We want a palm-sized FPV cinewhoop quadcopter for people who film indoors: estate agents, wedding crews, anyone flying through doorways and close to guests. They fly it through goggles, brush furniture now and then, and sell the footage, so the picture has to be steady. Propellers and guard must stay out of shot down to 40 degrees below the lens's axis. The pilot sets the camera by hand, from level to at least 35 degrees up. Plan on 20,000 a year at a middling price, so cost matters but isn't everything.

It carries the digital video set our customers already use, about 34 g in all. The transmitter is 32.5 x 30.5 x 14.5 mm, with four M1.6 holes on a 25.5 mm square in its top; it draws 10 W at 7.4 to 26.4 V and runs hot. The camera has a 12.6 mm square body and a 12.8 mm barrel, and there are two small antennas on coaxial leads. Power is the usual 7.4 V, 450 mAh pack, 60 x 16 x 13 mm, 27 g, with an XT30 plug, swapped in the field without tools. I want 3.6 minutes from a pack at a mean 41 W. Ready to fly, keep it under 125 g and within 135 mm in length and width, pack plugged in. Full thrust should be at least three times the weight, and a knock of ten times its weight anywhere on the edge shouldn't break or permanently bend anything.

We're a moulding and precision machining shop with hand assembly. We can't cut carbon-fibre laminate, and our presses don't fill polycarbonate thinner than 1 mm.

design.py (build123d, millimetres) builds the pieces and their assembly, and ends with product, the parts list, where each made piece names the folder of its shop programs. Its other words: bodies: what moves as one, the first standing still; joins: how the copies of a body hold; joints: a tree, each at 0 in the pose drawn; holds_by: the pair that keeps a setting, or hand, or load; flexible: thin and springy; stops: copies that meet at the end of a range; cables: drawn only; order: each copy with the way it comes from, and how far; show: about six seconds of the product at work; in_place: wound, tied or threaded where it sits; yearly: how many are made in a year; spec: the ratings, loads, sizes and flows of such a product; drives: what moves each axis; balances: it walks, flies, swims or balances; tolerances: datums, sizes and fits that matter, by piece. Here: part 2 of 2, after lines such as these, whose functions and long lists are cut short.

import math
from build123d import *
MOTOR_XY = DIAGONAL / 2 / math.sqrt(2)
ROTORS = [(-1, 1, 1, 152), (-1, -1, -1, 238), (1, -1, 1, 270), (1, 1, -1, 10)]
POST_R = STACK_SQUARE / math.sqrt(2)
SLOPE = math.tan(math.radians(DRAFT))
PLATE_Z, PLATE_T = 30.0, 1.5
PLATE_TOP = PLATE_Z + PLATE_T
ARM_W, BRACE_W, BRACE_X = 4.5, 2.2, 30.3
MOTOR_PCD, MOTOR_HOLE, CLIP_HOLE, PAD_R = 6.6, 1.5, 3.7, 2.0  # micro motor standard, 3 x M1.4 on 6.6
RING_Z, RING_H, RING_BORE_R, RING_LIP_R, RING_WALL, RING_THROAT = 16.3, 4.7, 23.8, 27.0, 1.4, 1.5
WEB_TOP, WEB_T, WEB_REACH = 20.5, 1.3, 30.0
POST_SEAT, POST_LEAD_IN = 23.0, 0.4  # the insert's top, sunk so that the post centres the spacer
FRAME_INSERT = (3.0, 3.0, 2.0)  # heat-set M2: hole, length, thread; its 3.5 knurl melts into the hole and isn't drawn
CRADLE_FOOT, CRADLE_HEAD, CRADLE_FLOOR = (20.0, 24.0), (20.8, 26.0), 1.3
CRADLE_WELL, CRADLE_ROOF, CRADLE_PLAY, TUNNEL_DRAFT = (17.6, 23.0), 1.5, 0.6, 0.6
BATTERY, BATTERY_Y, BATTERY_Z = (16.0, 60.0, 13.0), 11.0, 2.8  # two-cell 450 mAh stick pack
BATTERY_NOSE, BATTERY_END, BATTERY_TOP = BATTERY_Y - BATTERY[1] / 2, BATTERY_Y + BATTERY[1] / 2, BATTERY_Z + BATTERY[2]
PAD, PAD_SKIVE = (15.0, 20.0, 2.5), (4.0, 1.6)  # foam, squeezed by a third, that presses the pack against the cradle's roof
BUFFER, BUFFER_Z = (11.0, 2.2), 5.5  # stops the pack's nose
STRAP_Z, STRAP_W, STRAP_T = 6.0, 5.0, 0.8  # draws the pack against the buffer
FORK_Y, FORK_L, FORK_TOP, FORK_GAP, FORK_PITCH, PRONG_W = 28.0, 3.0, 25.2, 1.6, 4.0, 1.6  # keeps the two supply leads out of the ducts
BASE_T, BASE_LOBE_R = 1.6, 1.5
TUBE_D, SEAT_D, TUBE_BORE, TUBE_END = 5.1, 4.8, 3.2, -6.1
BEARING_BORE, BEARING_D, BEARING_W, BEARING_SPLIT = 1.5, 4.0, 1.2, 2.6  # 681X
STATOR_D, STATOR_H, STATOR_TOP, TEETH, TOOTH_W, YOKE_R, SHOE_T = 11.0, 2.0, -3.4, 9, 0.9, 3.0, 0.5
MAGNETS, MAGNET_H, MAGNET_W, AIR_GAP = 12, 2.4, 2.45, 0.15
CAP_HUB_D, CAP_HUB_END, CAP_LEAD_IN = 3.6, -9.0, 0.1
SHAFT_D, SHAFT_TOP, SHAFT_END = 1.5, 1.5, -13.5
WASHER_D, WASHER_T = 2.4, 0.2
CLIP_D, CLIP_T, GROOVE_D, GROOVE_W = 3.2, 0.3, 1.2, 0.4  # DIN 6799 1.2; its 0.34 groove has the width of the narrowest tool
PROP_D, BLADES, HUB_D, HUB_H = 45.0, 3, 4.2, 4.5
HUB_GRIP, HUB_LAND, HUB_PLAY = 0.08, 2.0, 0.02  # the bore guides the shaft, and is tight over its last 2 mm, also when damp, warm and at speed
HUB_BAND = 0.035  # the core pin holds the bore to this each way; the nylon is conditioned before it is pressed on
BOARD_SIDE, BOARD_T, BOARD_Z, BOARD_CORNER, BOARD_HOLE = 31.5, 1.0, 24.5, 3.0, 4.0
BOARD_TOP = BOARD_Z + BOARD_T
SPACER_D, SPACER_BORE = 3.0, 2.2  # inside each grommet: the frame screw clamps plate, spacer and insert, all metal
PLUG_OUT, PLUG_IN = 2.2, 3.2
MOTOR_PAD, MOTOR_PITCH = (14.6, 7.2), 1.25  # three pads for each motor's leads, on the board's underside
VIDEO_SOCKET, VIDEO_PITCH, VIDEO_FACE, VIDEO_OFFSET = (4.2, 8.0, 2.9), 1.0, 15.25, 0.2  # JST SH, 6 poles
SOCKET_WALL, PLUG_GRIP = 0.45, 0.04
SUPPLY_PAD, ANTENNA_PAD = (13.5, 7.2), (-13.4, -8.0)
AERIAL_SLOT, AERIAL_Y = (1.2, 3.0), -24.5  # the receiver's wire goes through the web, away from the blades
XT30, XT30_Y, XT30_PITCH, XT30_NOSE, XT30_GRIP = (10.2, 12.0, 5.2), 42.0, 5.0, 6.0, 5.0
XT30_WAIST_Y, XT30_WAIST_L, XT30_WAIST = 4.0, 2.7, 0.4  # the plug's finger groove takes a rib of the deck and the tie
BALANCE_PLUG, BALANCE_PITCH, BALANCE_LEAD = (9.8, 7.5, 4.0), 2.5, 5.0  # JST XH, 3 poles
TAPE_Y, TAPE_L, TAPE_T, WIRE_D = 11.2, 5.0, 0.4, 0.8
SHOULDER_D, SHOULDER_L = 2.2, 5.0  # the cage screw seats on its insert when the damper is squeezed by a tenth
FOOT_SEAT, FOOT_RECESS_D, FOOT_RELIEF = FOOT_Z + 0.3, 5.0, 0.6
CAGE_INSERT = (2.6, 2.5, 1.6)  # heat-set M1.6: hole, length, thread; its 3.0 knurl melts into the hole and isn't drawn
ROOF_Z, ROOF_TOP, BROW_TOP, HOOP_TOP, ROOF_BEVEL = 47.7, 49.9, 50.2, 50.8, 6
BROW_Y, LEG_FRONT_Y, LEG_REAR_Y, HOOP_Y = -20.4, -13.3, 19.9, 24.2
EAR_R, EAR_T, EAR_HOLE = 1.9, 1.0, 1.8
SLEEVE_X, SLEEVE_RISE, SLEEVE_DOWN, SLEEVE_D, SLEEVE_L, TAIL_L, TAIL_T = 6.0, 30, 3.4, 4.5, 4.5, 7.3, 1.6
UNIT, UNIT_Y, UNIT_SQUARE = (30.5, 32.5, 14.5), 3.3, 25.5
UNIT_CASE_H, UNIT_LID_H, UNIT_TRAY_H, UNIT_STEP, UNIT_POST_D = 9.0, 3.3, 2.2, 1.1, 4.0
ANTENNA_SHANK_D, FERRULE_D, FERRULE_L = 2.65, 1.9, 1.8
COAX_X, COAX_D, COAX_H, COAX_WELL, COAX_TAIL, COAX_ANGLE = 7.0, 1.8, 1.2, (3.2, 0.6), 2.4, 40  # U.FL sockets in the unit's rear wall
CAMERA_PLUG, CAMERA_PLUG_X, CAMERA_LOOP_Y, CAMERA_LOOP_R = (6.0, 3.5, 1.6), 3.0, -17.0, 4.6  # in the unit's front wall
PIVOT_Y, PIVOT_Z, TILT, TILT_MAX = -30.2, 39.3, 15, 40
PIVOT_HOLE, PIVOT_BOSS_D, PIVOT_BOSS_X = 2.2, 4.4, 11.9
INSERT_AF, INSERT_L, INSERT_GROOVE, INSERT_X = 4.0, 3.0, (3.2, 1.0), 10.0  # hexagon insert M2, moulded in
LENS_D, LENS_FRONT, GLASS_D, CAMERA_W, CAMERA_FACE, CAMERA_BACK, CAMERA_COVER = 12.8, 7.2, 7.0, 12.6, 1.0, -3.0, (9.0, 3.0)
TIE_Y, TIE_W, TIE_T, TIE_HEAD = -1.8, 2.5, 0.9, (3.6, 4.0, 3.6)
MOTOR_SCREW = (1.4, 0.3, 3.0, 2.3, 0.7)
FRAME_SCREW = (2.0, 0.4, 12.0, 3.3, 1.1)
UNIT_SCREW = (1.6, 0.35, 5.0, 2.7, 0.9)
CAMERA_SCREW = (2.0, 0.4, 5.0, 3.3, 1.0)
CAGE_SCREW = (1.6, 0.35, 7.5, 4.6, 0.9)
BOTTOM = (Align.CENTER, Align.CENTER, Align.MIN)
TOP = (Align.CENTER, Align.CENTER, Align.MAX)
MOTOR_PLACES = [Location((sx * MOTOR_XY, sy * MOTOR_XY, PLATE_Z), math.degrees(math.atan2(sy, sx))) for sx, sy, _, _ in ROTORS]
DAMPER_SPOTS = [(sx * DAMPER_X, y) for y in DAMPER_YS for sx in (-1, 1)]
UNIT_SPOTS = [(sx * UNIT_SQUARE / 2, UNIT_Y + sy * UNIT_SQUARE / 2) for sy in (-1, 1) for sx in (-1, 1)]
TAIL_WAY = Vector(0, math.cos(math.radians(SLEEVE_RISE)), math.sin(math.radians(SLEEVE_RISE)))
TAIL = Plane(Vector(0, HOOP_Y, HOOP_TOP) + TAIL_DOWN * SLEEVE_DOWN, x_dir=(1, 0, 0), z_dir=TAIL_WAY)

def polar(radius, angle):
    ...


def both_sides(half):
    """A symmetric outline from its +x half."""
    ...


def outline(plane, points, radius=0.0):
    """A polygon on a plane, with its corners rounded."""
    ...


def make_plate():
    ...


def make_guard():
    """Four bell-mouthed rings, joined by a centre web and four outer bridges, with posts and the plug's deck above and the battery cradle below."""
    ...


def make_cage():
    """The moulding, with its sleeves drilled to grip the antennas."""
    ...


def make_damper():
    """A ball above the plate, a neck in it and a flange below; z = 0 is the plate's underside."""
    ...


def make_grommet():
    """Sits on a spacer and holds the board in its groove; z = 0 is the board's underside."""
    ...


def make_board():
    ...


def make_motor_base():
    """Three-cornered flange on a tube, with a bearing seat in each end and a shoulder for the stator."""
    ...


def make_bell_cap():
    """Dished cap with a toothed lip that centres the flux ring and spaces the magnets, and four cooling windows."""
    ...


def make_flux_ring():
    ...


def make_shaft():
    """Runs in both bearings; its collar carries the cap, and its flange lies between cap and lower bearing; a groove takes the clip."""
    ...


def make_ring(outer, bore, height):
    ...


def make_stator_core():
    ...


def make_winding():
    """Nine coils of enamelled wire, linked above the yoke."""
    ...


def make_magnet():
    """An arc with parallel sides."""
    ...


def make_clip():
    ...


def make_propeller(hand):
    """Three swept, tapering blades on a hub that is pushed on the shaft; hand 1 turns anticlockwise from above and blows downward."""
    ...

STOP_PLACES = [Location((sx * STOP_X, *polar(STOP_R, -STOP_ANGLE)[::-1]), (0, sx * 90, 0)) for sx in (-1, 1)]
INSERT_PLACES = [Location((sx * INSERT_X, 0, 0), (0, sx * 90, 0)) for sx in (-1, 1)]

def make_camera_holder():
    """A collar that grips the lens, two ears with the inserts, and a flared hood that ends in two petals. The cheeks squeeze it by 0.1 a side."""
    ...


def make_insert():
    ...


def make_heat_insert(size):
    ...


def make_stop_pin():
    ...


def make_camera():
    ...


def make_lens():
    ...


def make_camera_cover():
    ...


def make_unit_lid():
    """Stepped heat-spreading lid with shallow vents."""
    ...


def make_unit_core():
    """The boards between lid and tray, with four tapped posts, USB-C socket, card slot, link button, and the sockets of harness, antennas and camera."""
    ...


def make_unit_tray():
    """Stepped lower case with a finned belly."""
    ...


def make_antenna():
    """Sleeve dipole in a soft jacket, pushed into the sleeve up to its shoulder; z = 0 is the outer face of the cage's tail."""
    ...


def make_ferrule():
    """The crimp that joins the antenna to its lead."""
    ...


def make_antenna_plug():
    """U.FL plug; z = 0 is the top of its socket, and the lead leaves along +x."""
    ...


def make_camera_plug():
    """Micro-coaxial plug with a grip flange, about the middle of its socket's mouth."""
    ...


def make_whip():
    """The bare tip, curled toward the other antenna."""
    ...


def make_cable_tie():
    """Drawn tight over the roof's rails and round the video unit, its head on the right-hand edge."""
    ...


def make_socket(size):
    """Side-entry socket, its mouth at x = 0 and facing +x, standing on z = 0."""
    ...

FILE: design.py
def make_plug(size, poles, pitch):
    """Its plug, about the middle of the socket's mouth, with a grip flange and a window over each contact."""
    _, width, height = size
    with BuildPart() as plug:
        with Locations((PLUG_OUT, 0, 0)):
            Box(PLUG_IN + PLUG_OUT, width - 2 * SOCKET_WALL + PLUG_GRIP, height - 2 * SOCKET_WALL, align=(Align.MAX, Align.CENTER, Align.CENTER))
            Box(0.7, width, height - 2 * SOCKET_WALL, align=(Align.MAX, Align.CENTER, Align.CENTER))
        with Locations((0.4, 0, height / 2 - SOCKET_WALL)):
            with GridLocations(0, pitch, 1, poles):
                Box(1.2, pitch / 2, 0.6, mode=Mode.SUBTRACT)
    return plug.part


def xt30_section(y, inset):
    """The keyed XT30 outline: square at one side, bevelled at the other."""
    w, h = XT30[0] / 2 - inset, XT30[2] / 2 - inset
    return outline(Plane.XZ.offset(-y), [(w, -h), (w, h), (1.2 - w, h), (-w, h - 1.2), (-w, 1.2 - h), (1.2 - w, -h)], 0.3)


def make_xt30_plug():
    with BuildPart() as plug:
        extrude(xt30_section(0, 0), -XT30[1])
        extrude(xt30_section(XT30[1], 0.6), XT30_NOSE, mode=Mode.SUBTRACT)
        extrude(xt30_section(XT30_WAIST_Y, 0), XT30_WAIST_L / 2, both=True, mode=Mode.SUBTRACT)
        extrude(xt30_section(XT30_WAIST_Y, XT30_WAIST), XT30_WAIST_L / 2, both=True)
    return plug.part


def make_plug_tie():
    """Drawn tight round the plug's groove and the deck, its head on top; z = 0 is the deck's top."""
    side, top = XT30[0] / 2 - XT30_WAIST, XT30[2] - XT30_WAIST
    loop = outline(Plane.XY, both_sides([(side, -WEB_T), (side, top)]))
    with BuildPart() as tie:
        with Locations((side - TIE_HEAD[0] / 2, 0, XT30[2])):
            Box(*TIE_HEAD, align=BOTTOM)
        fillet(tie.edges(), 0.5)
        with BuildSketch(Plane.XZ):
            add(loop)
            offset(amount=TIE_T)
            add(loop, mode=Mode.SUBTRACT)
        extrude(amount=TIE_W / 2, both=True)
    return tie.part


def make_xt30_socket():
    with BuildPart() as socket:
        extrude(xt30_section(XT30[1], 0), -XT30_GRIP)
        extrude(xt30_section(XT30[1], 0.6), XT30_NOSE)
    return socket.part


def make_battery():
    with BuildPart() as battery:
        Box(*BATTERY, align=BOTTOM)
        fillet(battery.edges(), 1.2)
    return battery.part


def make_battery_pad():
    """Its rear edge is skived, so that the pack rides up on it."""
    (width, length, height), (run, drop) = PAD, PAD_SKIVE
    with BuildPart() as pad:
        extrude(outline(Plane.YZ, [(-length / 2, 0), (length / 2, 0), (length / 2, height - drop), (length / 2 - run, height), (-length / 2, height)]), width / 2, both=True)
    return pad.part


def make_battery_strap():
    """Stuck to the buffer's front, led outside the cradle, and closed over the pack's tail."""
    pack, cradle, front = BATTERY[0] / 2, (CRADLE_FOOT[0] + CRADLE_HEAD[0]) / 4, BATTERY_NOSE - BUFFER[1] + (WEB_TOP - WEB_T - STRAP_Z - STRAP_W / 2) * SLOPE
    loop = outline(Plane.XY, both_sides([(BUFFER[0] / 2 - 0.3, front), (pack - 0.2, BATTERY_NOSE + 0.2), (cradle, -CRADLE_FOOT[1] / 2 - 0.4), (cradle, CRADLE_FOOT[1] / 2 + 0.4), (pack, BATTERY_END - 0.6), (pack - 0.6, BATTERY_END)]))
    with BuildPart() as strap:
        with BuildSketch():
            add(loop)
            offset(amount=STRAP_T)
            with Locations((0, BATTERY_END + STRAP_T)):
                Rectangle(BATTERY[0] - 2, 2 * STRAP_T)
            add(loop, mode=Mode.SUBTRACT)
        extrude(amount=STRAP_W)
    return strap.part


def make_balance_plug():
    with BuildPart() as plug:
        Box(*BALANCE_PLUG, align=(Align.CENTER, Align.MIN, Align.MIN))
        with Locations((0, BALANCE_PLUG[1], BALANCE_PLUG[2] / 2)):
            with GridLocations(BALANCE_PITCH, 0, 3, 1):
                Box(1, 6, 1, mode=Mode.SUBTRACT)
    return plug.part


def make_tape():
    """Cloth tape round a side brace and the three motor wires under it; z = 0 is the plate's underside."""
    wide, low = 1.5 * WIRE_D + 0.3, -WIRE_D - 0.2
    loop = outline(Plane.XY, both_sides([(wide, low), (wide, 0), (BRACE_W / 2, PLATE_T)]))
    with BuildPart() as tape:
        with BuildSketch(Plane.XZ):
            add(loop)
            offset(amount=TAPE_T)
            add(loop, mode=Mode.SUBTRACT)
        extrude(amount=TAPE_L / 2, both=True)
    return tape.part


def make_screw(size):
    """Micro pan head screw with a cross recess."""
    thread, _, length, head_d, head_h = size
    with BuildPart() as screw:
        Cylinder(head_d / 2, head_h, align=BOTTOM)
        fillet(screw.edges().sort_by(Axis.Z)[-1], head_h * 0.55)
        Cylinder(thread / 2, length, align=TOP)
        chamfer(screw.edges().sort_by(Axis.Z)[0], thread / 8)
        for angle in (0, 90):
            recess = both_sides([(head_d * 0.12, head_h * 0.25), (head_d * 0.3, head_h)])
            extrude(outline(Plane.XZ.rotated((0, 0, angle)), recess), head_d * 0.07, both=True, mode=Mode.SUBTRACT)
    return screw.part


def make_cage_screw():
    with BuildPart() as screw:
        add(make_screw(CAGE_SCREW))
        Cylinder(SHOULDER_D / 2, SHOULDER_L, align=TOP)
    return screw.part


# ---------------------------------------------------------------- places
BOARD_PLACE = Location((0, 0, BOARD_Z), 45)
CAMERA_PLACE = Location((0, PIVOT_Y, PIVOT_Z), (90 - TILT, 0, 0))
UNIT_PLACE = Location((0, UNIT_Y, ROOF_Z))
POST_PLACES = [Location((*polar(POST_R, 90 * k), 0), 90 * k) for k in range(4)]
PROP_PLACES = [Location((sx * MOTOR_XY, sy * MOTOR_XY, PLATE_Z + CAP_HUB_END - HUB_H), angle) for sx, sy, _, angle in ROTORS]
# Each motor's pads lie along the board's edge that faces it, beside the side corner
MOTOR_PAD_PLACES = [Rot(0, 0, math.degrees(math.atan2(sy, sx))) * Pos(MOTOR_PAD[0], -sx * sy * MOTOR_PAD[1], BOARD_Z) for sx, sy, _, _ in ROTORS]
VIDEO_SOCKET_PLACE = Rot(0, 0, 45) * Pos(VIDEO_FACE, VIDEO_OFFSET, BOARD_TOP)
UNIT_PORT_Z = ROOF_Z - (UNIT_LID_H + UNIT_CASE_H - UNIT_TRAY_H) / 2
VIDEO_PLUG_PLACES = [VIDEO_SOCKET_PLACE * Pos(0, 0, VIDEO_SOCKET[2] / 2), Location((0, UNIT_Y + UNIT[1] / 2 - 0.4, UNIT_PORT_Z), 90)]
ANTENNA_PLACES = [TAIL.location * Location((sx * SLEEVE_X, 0, 0), 90 + sx * 90) for sx in (-1, 1)]
COAX_PLACES = [Location((sx * COAX_X, UNIT_Y + UNIT[1] / 2 - 0.4 - COAX_WELL[1] + COAX_H, UNIT_PORT_Z), (-90, 0, -90 - sx * (90 - COAX_ANGLE))) for sx in (1, -1)]
CAMERA_PLUG_PLACE = Location((CAMERA_PLUG_X, UNIT_Y - UNIT[1] / 2 + 0.4, UNIT_PORT_Z))
XT30_PLACE = Location((0, XT30_Y, WEB_TOP + XT30[2] / 2))
PAD_PLACE = Location((0, -CRADLE_HEAD[1] / 2, CRADLE_FLOOR), (-TUNNEL_DRAFT, 0, 0)) * Pos(0, CRADLE_HEAD[1] / 2, 0)
BALANCE_PLACE = Location((0, BATTERY_END + BALANCE_LEAD, BATTERY_Z))

if __name__ == "__main__":
    base, core, winding, cap, flux_ring, magnet, shaft = make_motor_base(), make_stator_core(), make_winding(), make_bell_cap(), make_flux_ring(), make_magnet(), make_shaft()
    outer_race, inner_race = make_ring(BEARING_D, BEARING_SPLIT + 0.1, BEARING_W), make_ring(BEARING_SPLIT, BEARING_BORE, BEARING_W)
    washer, clip, damper, grommet, tape = make_ring(WASHER_D, SHAFT_D + 0.05, WASHER_T), make_clip(), make_damper(), make_grommet(), make_tape()
    propeller_ccw, propeller_cw, antenna, whip, stop_pin = make_propeller(1), make_propeller(-1), make_antenna(), make_whip(), make_stop_pin()
    video_plug = make_plug(VIDEO_SOCKET, 6, VIDEO_PITCH)
    spacer, insert, frame_insert, cage_insert = make_ring(SPACER_D, SPACER_BORE, PLATE_Z - POST_SEAT), make_insert(), make_heat_insert(FRAME_INSERT), make_heat_insert(CAGE_INSERT)
    motor_screw, frame_screw, unit_screw, camera_screw = map(make_screw, (MOTOR_SCREW, FRAME_SCREW, UNIT_SCREW, CAMERA_SCREW))
    cage_screw, ferrule, antenna_plug = make_cage_screw(), make_ferrule(), make_antenna_plug()
    assembly = Compound(children=[
        Location() * make_guard(),  # Guard-1
        Location((0, 0, PLATE_Z)) * make_plate(),  # Plate-1
        BOARD_PLACE * make_board(),  # Control board-1
        *[p * Pos(0, 0, BOARD_Z) * grommet for p in POST_PLACES],  # Grommet
        *[p * Pos(0, 0, POST_SEAT) * spacer for p in POST_PLACES],  # Spacer
        *[p * Pos(0, 0, PLATE_TOP) * frame_screw for p in POST_PLACES],  # Frame screw
        *[p * Pos(0, 0, POST_SEAT) * frame_insert for p in POST_PLACES],  # Frame insert
        *[m * base for m in MOTOR_PLACES],  # Motor base
        *[m * core for m in MOTOR_PLACES],  # Stator core
        *[m * winding for m in MOTOR_PLACES],  # Winding
        *[m * Pos(0, 0, z) * outer_race for m in MOTOR_PLACES for z in (-BEARING_W, TUBE_END)],  # Bearing outer ring
        *[m * Pos(0, 0, z) * inner_race for m in MOTOR_PLACES for z in (-BEARING_W, TUBE_END)],  # Bearing inner ring
        *[m * shaft for m in MOTOR_PLACES],  # Shaft
        *[m * cap for m in MOTOR_PLACES],  # Bell cap
        *[m * flux_ring for m in MOTOR_PLACES],  # Flux ring
        *[m * Rot(0, 0, 360 / MAGNETS * k) * magnet for m in MOTOR_PLACES for k in range(MAGNETS)],  # Magnet
        *[m * washer for m in MOTOR_PLACES],  # Shaft washer
        *[m * Pos(0, 0, WASHER_T + (GROOVE_W - CLIP_T) / 2) * clip for m in MOTOR_PLACES],  # Shaft clip
        *[m * Pos(*polar(MOTOR_PCD / 2, 120 * k), PLATE_T) * motor_screw for m in MOTOR_PLACES for k in range(3)],  # Motor screw
        *[p * propeller_ccw for p in PROP_PLACES[0::2]],  # Propeller CCW
        *[p * propeller_cw for p in PROP_PLACES[1::2]],  # Propeller CW
        *[Location((sx * BRACE_X, sy * TAPE_Y, PLATE_Z)) * tape for sx, sy, _, _ in ROTORS],  # Tape wrap
        *[Location((x, y, PLATE_Z)) * damper for x, y in DAMPER_SPOTS],  # Damper
        *[Location((x, y, FOOT_SEAT - SHOULDER_L), (180, 0, 0)) * cage_screw for x, y in DAMPER_SPOTS],  # Cage screw
        *[Location((x, y, FOOT_SEAT), (180, 0, 0)) * cage_insert for x, y in DAMPER_SPOTS],  # Cage insert
        Location() * make_cage(),  # Cage-1
        UNIT_PLACE * make_unit_lid(),  # Video unit lid-1
        UNIT_PLACE * make_unit_core(),  # Video unit-1
        UNIT_PLACE * make_unit_tray(),  # Video unit tray-1
        *[Location((x, y, ROOF_Z + EAR_T)) * unit_screw for x, y in UNIT_SPOTS],  # Unit screw
        Location((0, TIE_Y, 0)) * make_cable_tie(),  # Cable tie-1
        VIDEO_SOCKET_PLACE * make_socket(VIDEO_SOCKET),  # Video socket-1
        *[p * video_plug for p in VIDEO_PLUG_PLACES],  # Video plug
        *[p * antenna for p in ANTENNA_PLACES],  # Antenna
        *[p * whip for p in ANTENNA_PLACES],  # Antenna whip
        *[p * ferrule for p in ANTENNA_PLACES],  # Antenna ferrule
        *[p * antenna_plug for p in COAX_PLACES],  # Antenna plug
        CAMERA_PLACE * make_camera_holder(),  # Camera holder-1
        CAMERA_PLACE * make_camera(),  # Camera-1
        CAMERA_PLACE * make_lens(),  # Camera lens-1
        CAMERA_PLACE * make_camera_cover(),  # Camera cover-1
        CAMERA_PLUG_PLACE * make_camera_plug(),  # Camera plug-1
        *[Location((sx * PIVOT_BOSS_X, PIVOT_Y, PIVOT_Z), (0, sx * 90, 0)) * camera_screw for sx in (-1, 1)],  # Camera screw
        *[CAMERA_PLACE * p * insert for p in INSERT_PLACES],  # Insert
        *[CAMERA_PLACE * p * stop_pin for p in STOP_PLACES],  # Stop pin
        PAD_PLACE * make_battery_pad(),  # Battery pad-1
        Location((0, BATTERY_Y, BATTERY_Z)) * make_battery(),  # Battery-1
        Location((0, 0, STRAP_Z)) * make_battery_strap(),  # Battery strap-1
        BALANCE_PLACE * make_balance_plug(),  # Balance plug-1
        XT30_PLACE * make_xt30_plug(),  # Supply plug-1
        Location((0, XT30_Y + XT30_WAIST_Y, WEB_TOP)) * make_plug_tie(),  # Plug tie-1
        XT30_PLACE * make_xt30_socket(),  # Battery plug-1
    ])

# ---------------------------------------------------------------- product
FOUR = range(1, 5)
MOTOR_KIT = "frameless brushless outrunner kit 1102, 9 teeth, 12 magnets, 14000 KV, 7.4 V 8 A"
BEARING = "ball bearing 681X, 1.5 x 4 x 1.2"
VIDEO_UNIT = "digital HD video transmitter 5.8 GHz, 32.5 x 30.5 x 14.5, 7.4 to 26.4 V, 10 W"
CAMERA = "digital HD FPV camera with wide-angle lens"
ANTENNA = "5.8 GHz sleeve dipole antenna with coaxial lead"
PACK = "lithium polymer battery pack 2S 7.4 V 450 mAh 75C with balance lead"


def copies(piece, motor, each):
    """The copies of a piece that belong to one motor."""
    return [f"{piece}-{(motor - 1) * each + k + 1}" for k in range(each)]


def every(piece, count=4):
    return [f"{piece}-{k + 1}" for k in range(count)]


def propeller(motor):
    return f"Propeller {'CCW' if motor % 2 else 'CW'}-{(motor + 1) // 2}"


def screw_entry(size, grams, shoulder=0.0):
    thread, pitch, length, head_d, _ = size
    kind = f"shoulder screw M{thread:g} x {length - shoulder:g}, shoulder {SHOULDER_D:g} x {shoulder:g}" if shoulder else f"screw M{thread:g} x {length:g}"
    return {"bought": f"micro pan head {kind}, head {head_d:g}, cross recess, with thread-locking patch", "material": "steel", "finish": "blackened steel", "grams": grams,
            "threads": [{"male": True, "d": thread, "pitch": pitch, "from": [0, 0, -shoulder], "to": [0, 0, -length]}]}


def unit(name, material, finish, grams):
    return {"bought": name, "material": material, "finish": finish, "grams": grams}


def spot(place, *point):
    return [round(v, 2) for v in (place * Pos(*point)).position]


def heading(place, *way):
    return [round(v, 3) for v in (place * Pos(*way)).position - place.position]


def wire(d, colour, *points):
    """A cable on the airframe; a point is a place and a heading."""
    return {"d": d, "finish": f"{colour} plastic", "through": [["airframe", list(p[0]), list(p[1])] for p in points]}


def motor_wire(k, phase):
    """From the winding, under the side brace and through its tape, to its pad under the board."""
    sx, sy = ROTORS[k][:2]
    lane, along = sx * (BRACE_X + phase * WIRE_D), (0, -sy, 0)
    under = PLATE_Z - WIRE_D / 2 - 0.1
    pad = spot(MOTOR_PAD_PLACES[k], 0, -sx * sy * phase * MOTOR_PITCH, -WIRE_D / 2)
    return wire(WIRE_D - 0.1, "black",
                ((sx * (MOTOR_XY + phase * WIRE_D), sy * (MOTOR_XY - 4.2), PLATE_Z + STATOR_TOP + 1), along),
                ((lane, sy * (TAPE_Y + TAPE_L / 2 + 1), under), along),
                ((lane, sy * (TAPE_Y - TAPE_L / 2), under), along),
                ((sx * (BRACE_X - 3.5), sy * (TAPE_Y - TAPE_L / 2 - 3.5 - phase * WIRE_D), under - 0.9), (-sx, 0, 0)),
                ((pad[0] + 3 * sx, pad[1], pad[2]), (-sx, 0, 0)),
                (pad, (-sx, 0, 0)))


def harness_wire(pole, colour):
    """From the board the ribbon turns on edge, inside the rear left cage screw, and rises behind the plate into the back of the video unit."""
    shift = (pole - 2.5) * VIDEO_PITCH
    low, high = VIDEO_PLUG_PLACES
    return wire(0.6, colour,
                (spot(low, PLUG_OUT, shift, 0), heading(low, 1, 0, 0)),
                (spot(low, PLUG_OUT + 2.4, shift + 2.6, -0.35 * shift), heading(low, 0, 1, -0.15 * shift)),
                (spot(low, PLUG_OUT + 2.4, 8, -0.65 * shift), heading(low, 0, 1, 0)),
                ((6 - 0.5 * shift, 23.6 + 0.4 * shift, PLATE_Z + 1), (-0.3, 0.3, 1)),
                ((1.5 - shift, 25.5, UNIT_PORT_Z - 4), (-0.4, 0, 1)),
                (spot(high, PLUG_OUT, shift, 0), heading(high, -1, 0, 0)))


def antenna_lead(k):
    """The two leads cross behind the video unit, each to the socket on the far side."""
    antenna, plug, sx = ANTENNA_PLACES[k], COAX_PLACES[k], (-1, 1)[k]
    return wire(0.8, "grey",
                (spot(antenna, 0, 0, -TAIL_T - FERRULE_L), heading(antenna, 0, 0, -1)),
                ((sx * 2, HOOP_Y - 4, UNIT_PORT_Z + 2.2), (-sx, 0, 0)),
                ((-sx * 2, HOOP_Y - 3.6 + 0.4 * sx, UNIT_PORT_Z + 2.6), (-sx, 0, 0)),
                (spot(plug, COAX_TAIL, 0, 0.5), heading(plug, -1, 0, 0)))


def camera_lead():
    """One full loop behind the camera, 35 long in all, gives the slack for the tilt, and for plugging in before the camera is fitted."""
    x, y, r, middle = CAMERA_PLUG_X, CAMERA_LOOP_Y, CAMERA_LOOP_R, UNIT_PORT_Z - CAMERA_LOOP_R
    lead = wire(1.1, "black",
                ((-x - 1.2, y - 0.5, middle - 1.3), (0, 1, -0.1)),
                ((-0.8, y + 3.4, middle - 3), (0.88, 0, -0.46)),
                ((x - 0.4, y - 0.2, middle - r), (0.1, -1, 0)),
                ((x - 0.2, y - r, middle), UP),
                ((x, y, UNIT_PORT_Z), (0, 1, 0)),
                (spot(CAMERA_PLUG_PLACE, 0, -CAMERA_PLUG[1] / 2, 0), (0, 1, 0)))
    lead["through"].insert(0, ["camera", spot(CAMERA_PLACE, -x - 0.5, 0, CAMERA_BACK - CAMERA_COVER[1]), heading(CAMERA_PLACE, 0, 0, -1)])
    return lead


def motor_steps(m):
    return {"group": f"motor {m}", "steps": [
        {"put": [f"Motor base-{m}"]},
        {"put": [f"Bearing outer ring-{2 * m - 1}", f"Bearing inner ring-{2 * m - 1}"], "from": UP, "travel": 5},
        {"put": [f"Bearing outer ring-{2 * m}", f"Bearing inner ring-{2 * m}"], "from": DOWN, "travel": 5},
        {"put": [f"Stator core-{m}", f"Winding-{m}"], "from": DOWN, "travel": 8},
        {"group": f"bell {m}", "steps": [
            {"put": [f"Bell cap-{m}"]},
            {"put": [f"Shaft-{m}"], "from": UP, "travel": 12},
            {"put": [f"Flux ring-{m}"], "from": UP, "travel": 10},
            {"put": copies("Magnet", m, MAGNETS), "from": UP, "travel": 10}]},  # the bell is then balanced with a dab of putty
        {"put": [f"@bell {m}"], "from": DOWN, "travel": 12},
        {"put": [f"Shaft washer-{m}"], "from": UP, "travel": 4},
        {"put": [f"Shaft clip-{m}"], "from": heading(MOTOR_PLACES[m - 1], -1, 0, 0), "travel": 6}]}


UP, DOWN = [0, 0, 1], [0, 0, -1]
PAD_SPOTS = [spot(BOARD_PLACE, *pad, BOARD_T + 0.9) for pad in (SUPPLY_PAD, SUPPLY_PAD[::-1])]
XT30_Z, XT30_END, LEAD_BEND = WEB_TOP + XT30[2] / 2, XT30_Y + XT30[1] + XT30_GRIP, 5.4

product = {
    "name": "FPV cinewhoop quadcopter",
    "yearly": 20000,
    "pieces": {
        "Guard": {"folder": "guard", "material": "PA6-GF30", "finish": "#17171a plastic"},
        "Plate": {"folder": "plate", "material": "aluminium 7075-T6", "finish": "#34322f anodised"},
        "Cage": {"folder": "cage", "material": "PA6", "finish": "#222224 plastic"},
        "Camera holder": {"folder": "camera_holder", "material": "TPU", "finish": "#0c0c0e plastic"},
        "Propeller CCW": {"folder": "propeller_ccw", "material": "PA6", "finish": "clear grey"},
        "Propeller CW": {"folder": "propeller_cw", "material": "PA6", "finish": "clear grey"},
        "Control board": {"folder": "control_board", "material": "FR4", "finish": "black plastic"},
        "Grommet": {"folder": "grommet", "material": "silicone", "finish": "black rubber"},
        "Damper": {"folder": "damper", "material": "rubber NR", "finish": "black rubber"},
        "Motor base": {"folder": "motor_base", "material": "aluminium 6061-T6", "finish": "#1c1c1e anodised",
                       "threads": [{"male": False, "d": MOTOR_SCREW[0], "pitch": MOTOR_SCREW[1], "from": [*polar(MOTOR_PCD / 2, 120 * k), 0], "to": [*polar(MOTOR_PCD / 2, 120 * k), -BASE_T]} for k in range(3)]},
        "Bell cap": {"folder": "bell_cap", "material": "aluminium 7075-T6", "finish": "#1c1c1e anodised"},
        "Flux ring": {"folder": "flux_ring", "material": "mild steel S235", "finish": "blackened steel"},
        "Shaft": {"folder": "shaft", "material": "stainless steel 420", "finish": "stainless steel"},
        "Stator core": unit(MOTOR_KIT, "steel", "#6f7a55 paint", 0.58),
        "Winding": unit(MOTOR_KIT, "copper", "copper", 0.5),
        "Magnet": unit(MOTOR_KIT, "steel", "nickel", 0.037),
        "Bearing outer ring": unit(BEARING, "steel", "steel", 0.06),
        "Bearing inner ring": unit(BEARING, "steel", "steel", 0.03),
        "Shaft washer": unit("shim washer 1.5 x 2.4 x 0.2", "brass", "brass", 0.005),
        "Shaft clip": {**unit("E-clip DIN 6799 1.2", "spring steel", "steel", 0.012), "flexible": True},
        "Motor screw": screw_entry(MOTOR_SCREW, 0.05),
        "Frame screw": screw_entry(FRAME_SCREW, 0.3),
        "Unit screw": screw_entry(UNIT_SCREW, 0.1),
        "Camera screw": screw_entry(CAMERA_SCREW, 0.15),
        "Cage screw": screw_entry(CAGE_SCREW, 0.27, SHOULDER_L),
        "Stop pin": {"bought": "ISO2338 1.5x5"},
        "Insert": {**unit("hexagon mould-in insert M2 x 3, 4 across flats, grooved", "brass", "brass", 0.22),
                   "threads": [{"male": False, "d": CAMERA_SCREW[0], "pitch": CAMERA_SCREW[1], "from": [0, 0, 0], "to": [0, 0, -INSERT_L]}]},
        "Frame insert": {"bought": "INSERT M2x3"},
        "Cage insert": {"bought": "INSERT M1.6x2.5"},
        "Spacer": unit("spacer sleeve 3 x 2.2 x 7, aluminium", "aluminium", "aluminium", 0.06),
        "Battery pad": unit("self-adhesive sponge rubber pad 15 x 20 x 2.5, one edge skived", "foam", "black rubber", 0.13),
        "Battery strap": unit("hook-and-loop strap 5 x 170", "fabric", "black fabric", 0.3),
        "Video socket": unit("wire-to-board socket SH, 1.0 pitch, 6 poles, side entry", "PA6", "#efe6cf plastic", 0.09),
        "Video plug": unit("crimp plug SH, 1.0 pitch, 6 poles", "PA6", "#efe6cf plastic", 0.07),

        "Tape wrap": unit("adhesive cloth tape, 5 wide", "fabric", "black fabric", 0.02),
        "Cable tie": {**unit("cable tie 2.5 x 150, nylon, 80 N, trimmed", "PA6", "#e6e01e plastic", 0.3), "flexible": True},
        "Plug tie": {**unit("cable tie 2.5 x 100, black nylon, 80 N, trimmed", "PA6", "black plastic", 0.15), "flexible": True},
        "Video unit": {**unit(VIDEO_UNIT, "aluminium", "#141416 plastic", 10),
                       "threads": [{"male": False, "d": UNIT_SCREW[0], "pitch": UNIT_SCREW[1], "from": [x, y - UNIT_Y, 0], "to": [x, y - UNIT_Y, -UNIT_SCREW[2]]} for x, y in UNIT_SPOTS]},
        "Video unit lid": unit(VIDEO_UNIT, "aluminium", "#86744f paint", 7),
        "Video unit tray": unit(VIDEO_UNIT, "aluminium", "#86744f paint", 11),
        "Camera": unit(CAMERA, "aluminium", "#141416 plastic", 3.6),
        "Camera lens": unit(CAMERA, "glass", "#23262b plastic", 0.15),
        "Camera cover": unit(CAMERA, "aluminium", "aluminium", 0.6),
        "Camera plug": unit("micro-coaxial plug, 0.25 pitch, 20 poles", "steel", "steel", 0.08),
        "Antenna": unit(ANTENNA, "TPE", "#2a2a2c plastic", 0.6),
        "Antenna whip": unit(ANTENNA, "PTFE", "#d9d6d0 plastic", 0.02),
        "Antenna ferrule": unit(ANTENNA, "brass", "brass", 0.03),
        "Antenna plug": unit("coaxial plug U.FL, 50 ohm, 6 GHz", "brass", "brass", 0.02),
        "Battery": unit(PACK, "lithium cell", "#1b1b1d plastic", 26.5),
        "Balance plug": unit(PACK, "PA6", "white plastic", 0.3),
        "Supply plug": unit("XT30 plug, male, 30 A, with sleeve", "PA6", "black plastic", 0.9),
        "Battery plug": unit("XT30 plug, female, 30 A", "PA6", "#e8b818 plastic", 0.9),
    },
    "bodies": {
        "airframe": ["Guard-1", "Plate-1"],
        **{f"rotor {m}": [f"Shaft-{m}", f"Bell cap-{m}", f"Flux ring-{m}", f"Shaft washer-{m}", f"Shaft clip-{m}", propeller(m), *copies("Magnet", m, MAGNETS), *copies("Bearing inner ring", m, 2)] for m in FOUR},
        "camera": ["Camera holder-1", "Camera-1", "Camera lens-1", "Camera cover-1", *every("Camera screw", 2), *every("Insert", 2), *every("Stop pin", 2)],
    },
    "joins": [
        *[join for m in FOUR for join in [
            *[[ring, f"Motor base-{m}", "press"] for ring in copies("Bearing outer ring", m, 2)],
            *[[ring, f"Shaft-{m}", "press"] for ring in copies("Bearing inner ring", m, 2)],  # a push fit between collar and clip
            *[[magnet, f"{seat}-{m}", "glue"] for magnet in copies("Magnet", m, MAGNETS) for seat in ("Flux ring", "Bell cap")],
            [f"Stator core-{m}", f"Motor base-{m}", "glue"],
            [f"Shaft-{m}", f"Bell cap-{m}", "press"],
            [f"Flux ring-{m}", f"Bell cap-{m}", "press"],
            [f"Flux ring-{m}", f"Bell cap-{m}", "glue"],  # the fit centres the ring, and the magnets' epoxy bonds it to the rim
            [f"Shaft clip-{m}", f"Shaft-{m}", "snap"],
            [propeller(m), f"Shaft-{m}", "press"],
            [f"Frame insert-{m}", "Guard-1", "press"],  # melted in
            [f"Cage insert-{m}", "Cage-1", "press"],  # melted in
            [f"Tape wrap-{m}", "Plate-1", "glue"]]],
        ["Video socket-1", "Control board-1", "solder"],
        ["Video plug-1", "Video socket-1", "press"],  # every plug holds by the friction of its contacts and housing
        ["Video plug-2", "Video unit-1", "press"],
        *[[antenna, "Cage-1", "press"] for antenna in every("Antenna", 2)],
        *[[plug, "Video unit-1", "press"] for plug in (*every("Antenna plug", 2), "Camera plug-1")],
        ["Cable tie-1", "Cage-1", "tie"],
        *[[held, "Camera holder-1", "press"] for held in ("Camera-1", *every("Stop pin", 2))],
        *[["Camera holder-1", insert, "overmould"] for insert in every("Insert", 2)],
        *[[part, "Camera-1", "glue"] for part in ("Camera lens-1", "Camera cover-1")],  # the camera is bought whole, with these on it
        ["Battery pad-1", "Guard-1", "glue"],
        ["Battery strap-1", "Guard-1", "glue"],
        ["Battery strap-1", "Battery-1", "tie"],
        ["Battery plug-1", "Supply plug-1", "press"],
        ["Plug tie-1", "Guard-1", "tie"],
        ["Plug tie-1", "Supply plug-1", "tie"],
    ],
    "joints": [
        *[{"name": f"rotor {m}", "type": "hinge", "on": "airframe", "moves": f"rotor {m}", "at": spot(MOTOR_PLACES[m - 1], 0, 0, TUBE_END / 2), "axis": [0, 0, ROTORS[m - 1][2]]} for m in FOUR],
        {"name": "camera tilt", "type": "hinge", "on": "airframe", "moves": "camera", "at": [0, PIVOT_Y, PIVOT_Z], "axis": [-1, 0, 0], "range": [-TILT, TILT_MAX - TILT], "holds_by": ["Insert-1", "Cage-1"]},
    ],
    "stops": [{"joint": "camera tilt", "at": end, "between": ["Stop pin-1", "Cage-1"]} for end in (-TILT, TILT_MAX - TILT)],
    # 0.68 mN m an ampere: 4.4 A rated, 7.3 A peak; 60,000 rpm with the propeller
    "drives": [{"joint": f"rotor {m}", "by": [f"Stator core-{m}", copies("Magnet", m, MAGNETS)[0]], "rated": 0.003, "peak": 0.005, "speed": 60000 * 6, "brake": False} for m in FOUR],
    "balances": True,
    "tolerances": {f"Propeller {hand}": {"features": [{"at": [0, 0, HUB_LAND / 2], "d": SHAFT_D - HUB_GRIP, "size": [-HUB_BAND, HUB_BAND]}]} for hand in ("CCW", "CW")},
    # Rails. VBAT: 7.4 V from the pack through the XT30 pair, 5.8 A mean and 30 A peak, behind a 30 A fuse and a shunt; feeds the four speed controllers.
    #   9 V, 2 A: step-up converter on the board, for the video unit (10 W), which would fail as the pack sags below 7.4 V. The processor switches it on.
    #   5 V, 1 A: step-down converter on the board. 3.3 V, 0.5 A: regulator behind it, for processors, gyro, log memory and receiver.
    # Motors 1 to 4: three half bridges each on the board (12 A, push-pull gate drivers), three wires soldered to pads on its underside; back-EMF gives position and speed, so there is no encoder or brake.
    #   The wires carry 2 A in hover, and the peak only in bursts of a second or two, in the propellers' draught.
    # Video unit: six-wire harness from socket J1 (9 V, ground, serial both ways, ground, control). Camera: micro-coaxial bundle from the video unit.
    # Antennas: two coaxial leads from the video unit, one wire from the receiver. Stopping: disarming or loss of radio cuts the bridges; the XT30 isolates.
    # A flight pack has no protection board, which would cut the motors in the air: the fuse guards against a short, and the processor measures the pack and warns the pilot.
    "cables": [
        *[motor_wire(k, phase) for k in range(4) for phase in (-1, 0, 1)],
        *[harness_wire(pole, colour) for pole, colour in enumerate(("red", "black", "white", "grey", "brown", "yellow"))],
        *[wire(1.7, colour, (pad, (0, 1, 0)), ((pad[0], POST_R, pad[2]), (0, 1, -0.1)), ((sx * FORK_PITCH / 2, FORK_Y, XT30_Z + 0.3), (0, 1, -0.1)), ((sx * XT30_PITCH / 2, XT30_Y, XT30_Z), (0, 1, 0))) for sx, colour, pad in zip((1, -1), ("red", "black"), PAD_SPOTS)],
        *[wire(1.7, colour, ((sx * XT30_PITCH / 2, BATTERY_END, XT30_Z - 2 * LEAD_BEND), (0, 1, 0)), ((sx * XT30_PITCH / 2, XT30_END, XT30_Z - 2 * LEAD_BEND), (0, 1, 0)),
               ((sx * XT30_PITCH / 2, XT30_END + LEAD_BEND, XT30_Z - LEAD_BEND), UP), ((sx * XT30_PITCH / 2, XT30_END, XT30_Z), (0, -1, 0))) for sx, colour in ((1, "red"), (-1, "black"))],
        *[wire(1.0, colour, *[(spot(BALANCE_PLACE, pole * BALANCE_PITCH, y, BALANCE_PLUG[2] / 2), (0, 1, 0)) for y in (-BALANCE_LEAD, 0)]) for pole, colour in ((1, "red"), (0, "blue"), (-1, "black"))],
        *[antenna_lead(k) for k in range(2)],
        wire(0.6, "black", (spot(BOARD_PLACE, *ANTENNA_PAD, -0.3), (0, -1, 0)), ((-3.8, -20, BOARD_Z - 0.6), (0.3, -1, -0.2)), ((0, AERIAL_Y, WEB_TOP - WEB_T / 2), (0, -0.5, -1)),
             ((0, AERIAL_Y - 5, RING_Z + 1.2), (0, -1, 0)), ((0, -40, RING_Z + 1.2), (0, -1, 0))),
        camera_lead(),
    ],
    "order": [
        {"put": ["Guard-1"]},
        {"put": ["Battery pad-1"], "path": [[0, 0, 2], [0, 25, 0]]},
        {"put": every("Frame insert"), "from": UP, "travel": 6},
        {"group": "plate", "steps": [
            {"put": ["Plate-1"]},
            {"put": every("Damper"), "from": UP, "travel": 8},
            *[step for m in FOUR for step in (motor_steps(m), {"put": [f"@motor {m}"], "from": DOWN, "travel": 10})],
            {"put": every("Motor screw", 12), "from": UP, "travel": 8},
            {"group": "board", "steps": [
                {"put": ["Control board-1"]},
                {"put": ["Video socket-1"], "from": UP, "travel": 6},
                {"put": every("Grommet"), "from": UP, "travel": 8},
                {"put": every("Spacer"), "from": UP, "travel": 8},
                {"put": ["Video plug-1"], "from": heading(VIDEO_SOCKET_PLACE, 1, 0, 0), "travel": 6}]},
            {"put": ["@board"], "from": DOWN, "travel": 15},  # the motor leads are then soldered to its underside
            {"put": every("Tape wrap"), "in_place": "wound"}]},
        {"put": ["@plate"], "from": UP, "travel": 25},
        {"put": ["Supply plug-1"], "from": UP, "travel": 15},  # comes with the board, on its soldered leads
        {"put": ["Plug tie-1"], "in_place": "tied"},
        {"put": every("Frame screw"), "from": UP, "travel": 15},
        {"group": "cage", "steps": [
            {"put": ["Cage-1"]},
            {"put": every("Cage insert"), "from": DOWN, "travel": 6},
            {"put": ["Video unit-1", "Video unit lid-1", "Video unit tray-1"], "from": [1, 0, 0], "travel": 40},
            {"put": every("Unit screw"), "from": UP, "travel": 10},
            {"put": ["Cable tie-1"], "in_place": "tied"},
            *[{"put": [f"Antenna-{k}", f"Antenna whip-{k}", f"Antenna ferrule-{k}"], "from": list(TAIL_WAY), "travel": 10} for k in (1, 2)],
            {"put": every("Antenna plug", 2), "path": [[0, 4, 0], [0, 10, -6]]},  # each lead was laid in through its sleeve's slit before the antenna was pushed home
            {"put": ["Camera plug-1"], "from": [0, -1, 0], "travel": 8},  # the camera waits on its lead
            {"group": "camera", "steps": [
                {"put": every("Insert", 2)},
                {"put": ["Camera holder-1"], "in_place": "poured"},  # moulded over the inserts
                {"put": ["Camera-1", "Camera lens-1", "Camera cover-1"], "from": heading(CAMERA_PLACE, 0, 0, -1), "travel": 22}]},
            {"put": ["@camera"], "from": [0, -1, -0.3], "travel": 30},
            *[{"put": [f"Camera screw-{k}", f"Stop pin-{k}"], "from": [sx, 0, 0], "travel": 8} for k, sx in ((1, -1), (2, 1))]]},
        {"put": ["@cage"], "from": UP, "travel": 20},
        {"put": ["Video plug-2"], "from": [0, 1, 0], "travel": 14},
        {"put": every("Cage screw"), "from": DOWN, "travel": 35},
        {"put": [propeller(m) for m in FOUR], "from": DOWN, "travel": 20},
        {"put": ["Battery-1", "Balance plug-1"], "from": [0, 1, 0], "travel": 60},
        {"put": ["Battery strap-1"], "in_place": "tied"},
        {"put": ["Battery plug-1"], "from": [0, 1, 0], "travel": 15},
    ],
    "show": [
        {"move": {"camera tilt": -TILT}, "seconds": 0.6},
        {"move": {"camera tilt": TILT_MAX - TILT}, "seconds": 1},
        {"move": {"camera tilt": 0, **{f"rotor {m}": 360 for m in FOUR}}, "seconds": 1.4},
        {"move": {f"rotor {m}": 3600 for m in FOUR}, "seconds": 3, "steady": True},
    ],
    "spec": {"grams": 116, "size": [111, 111, None], "volts": 7.4, "watts": 41, "run_hours": 0.06},
}
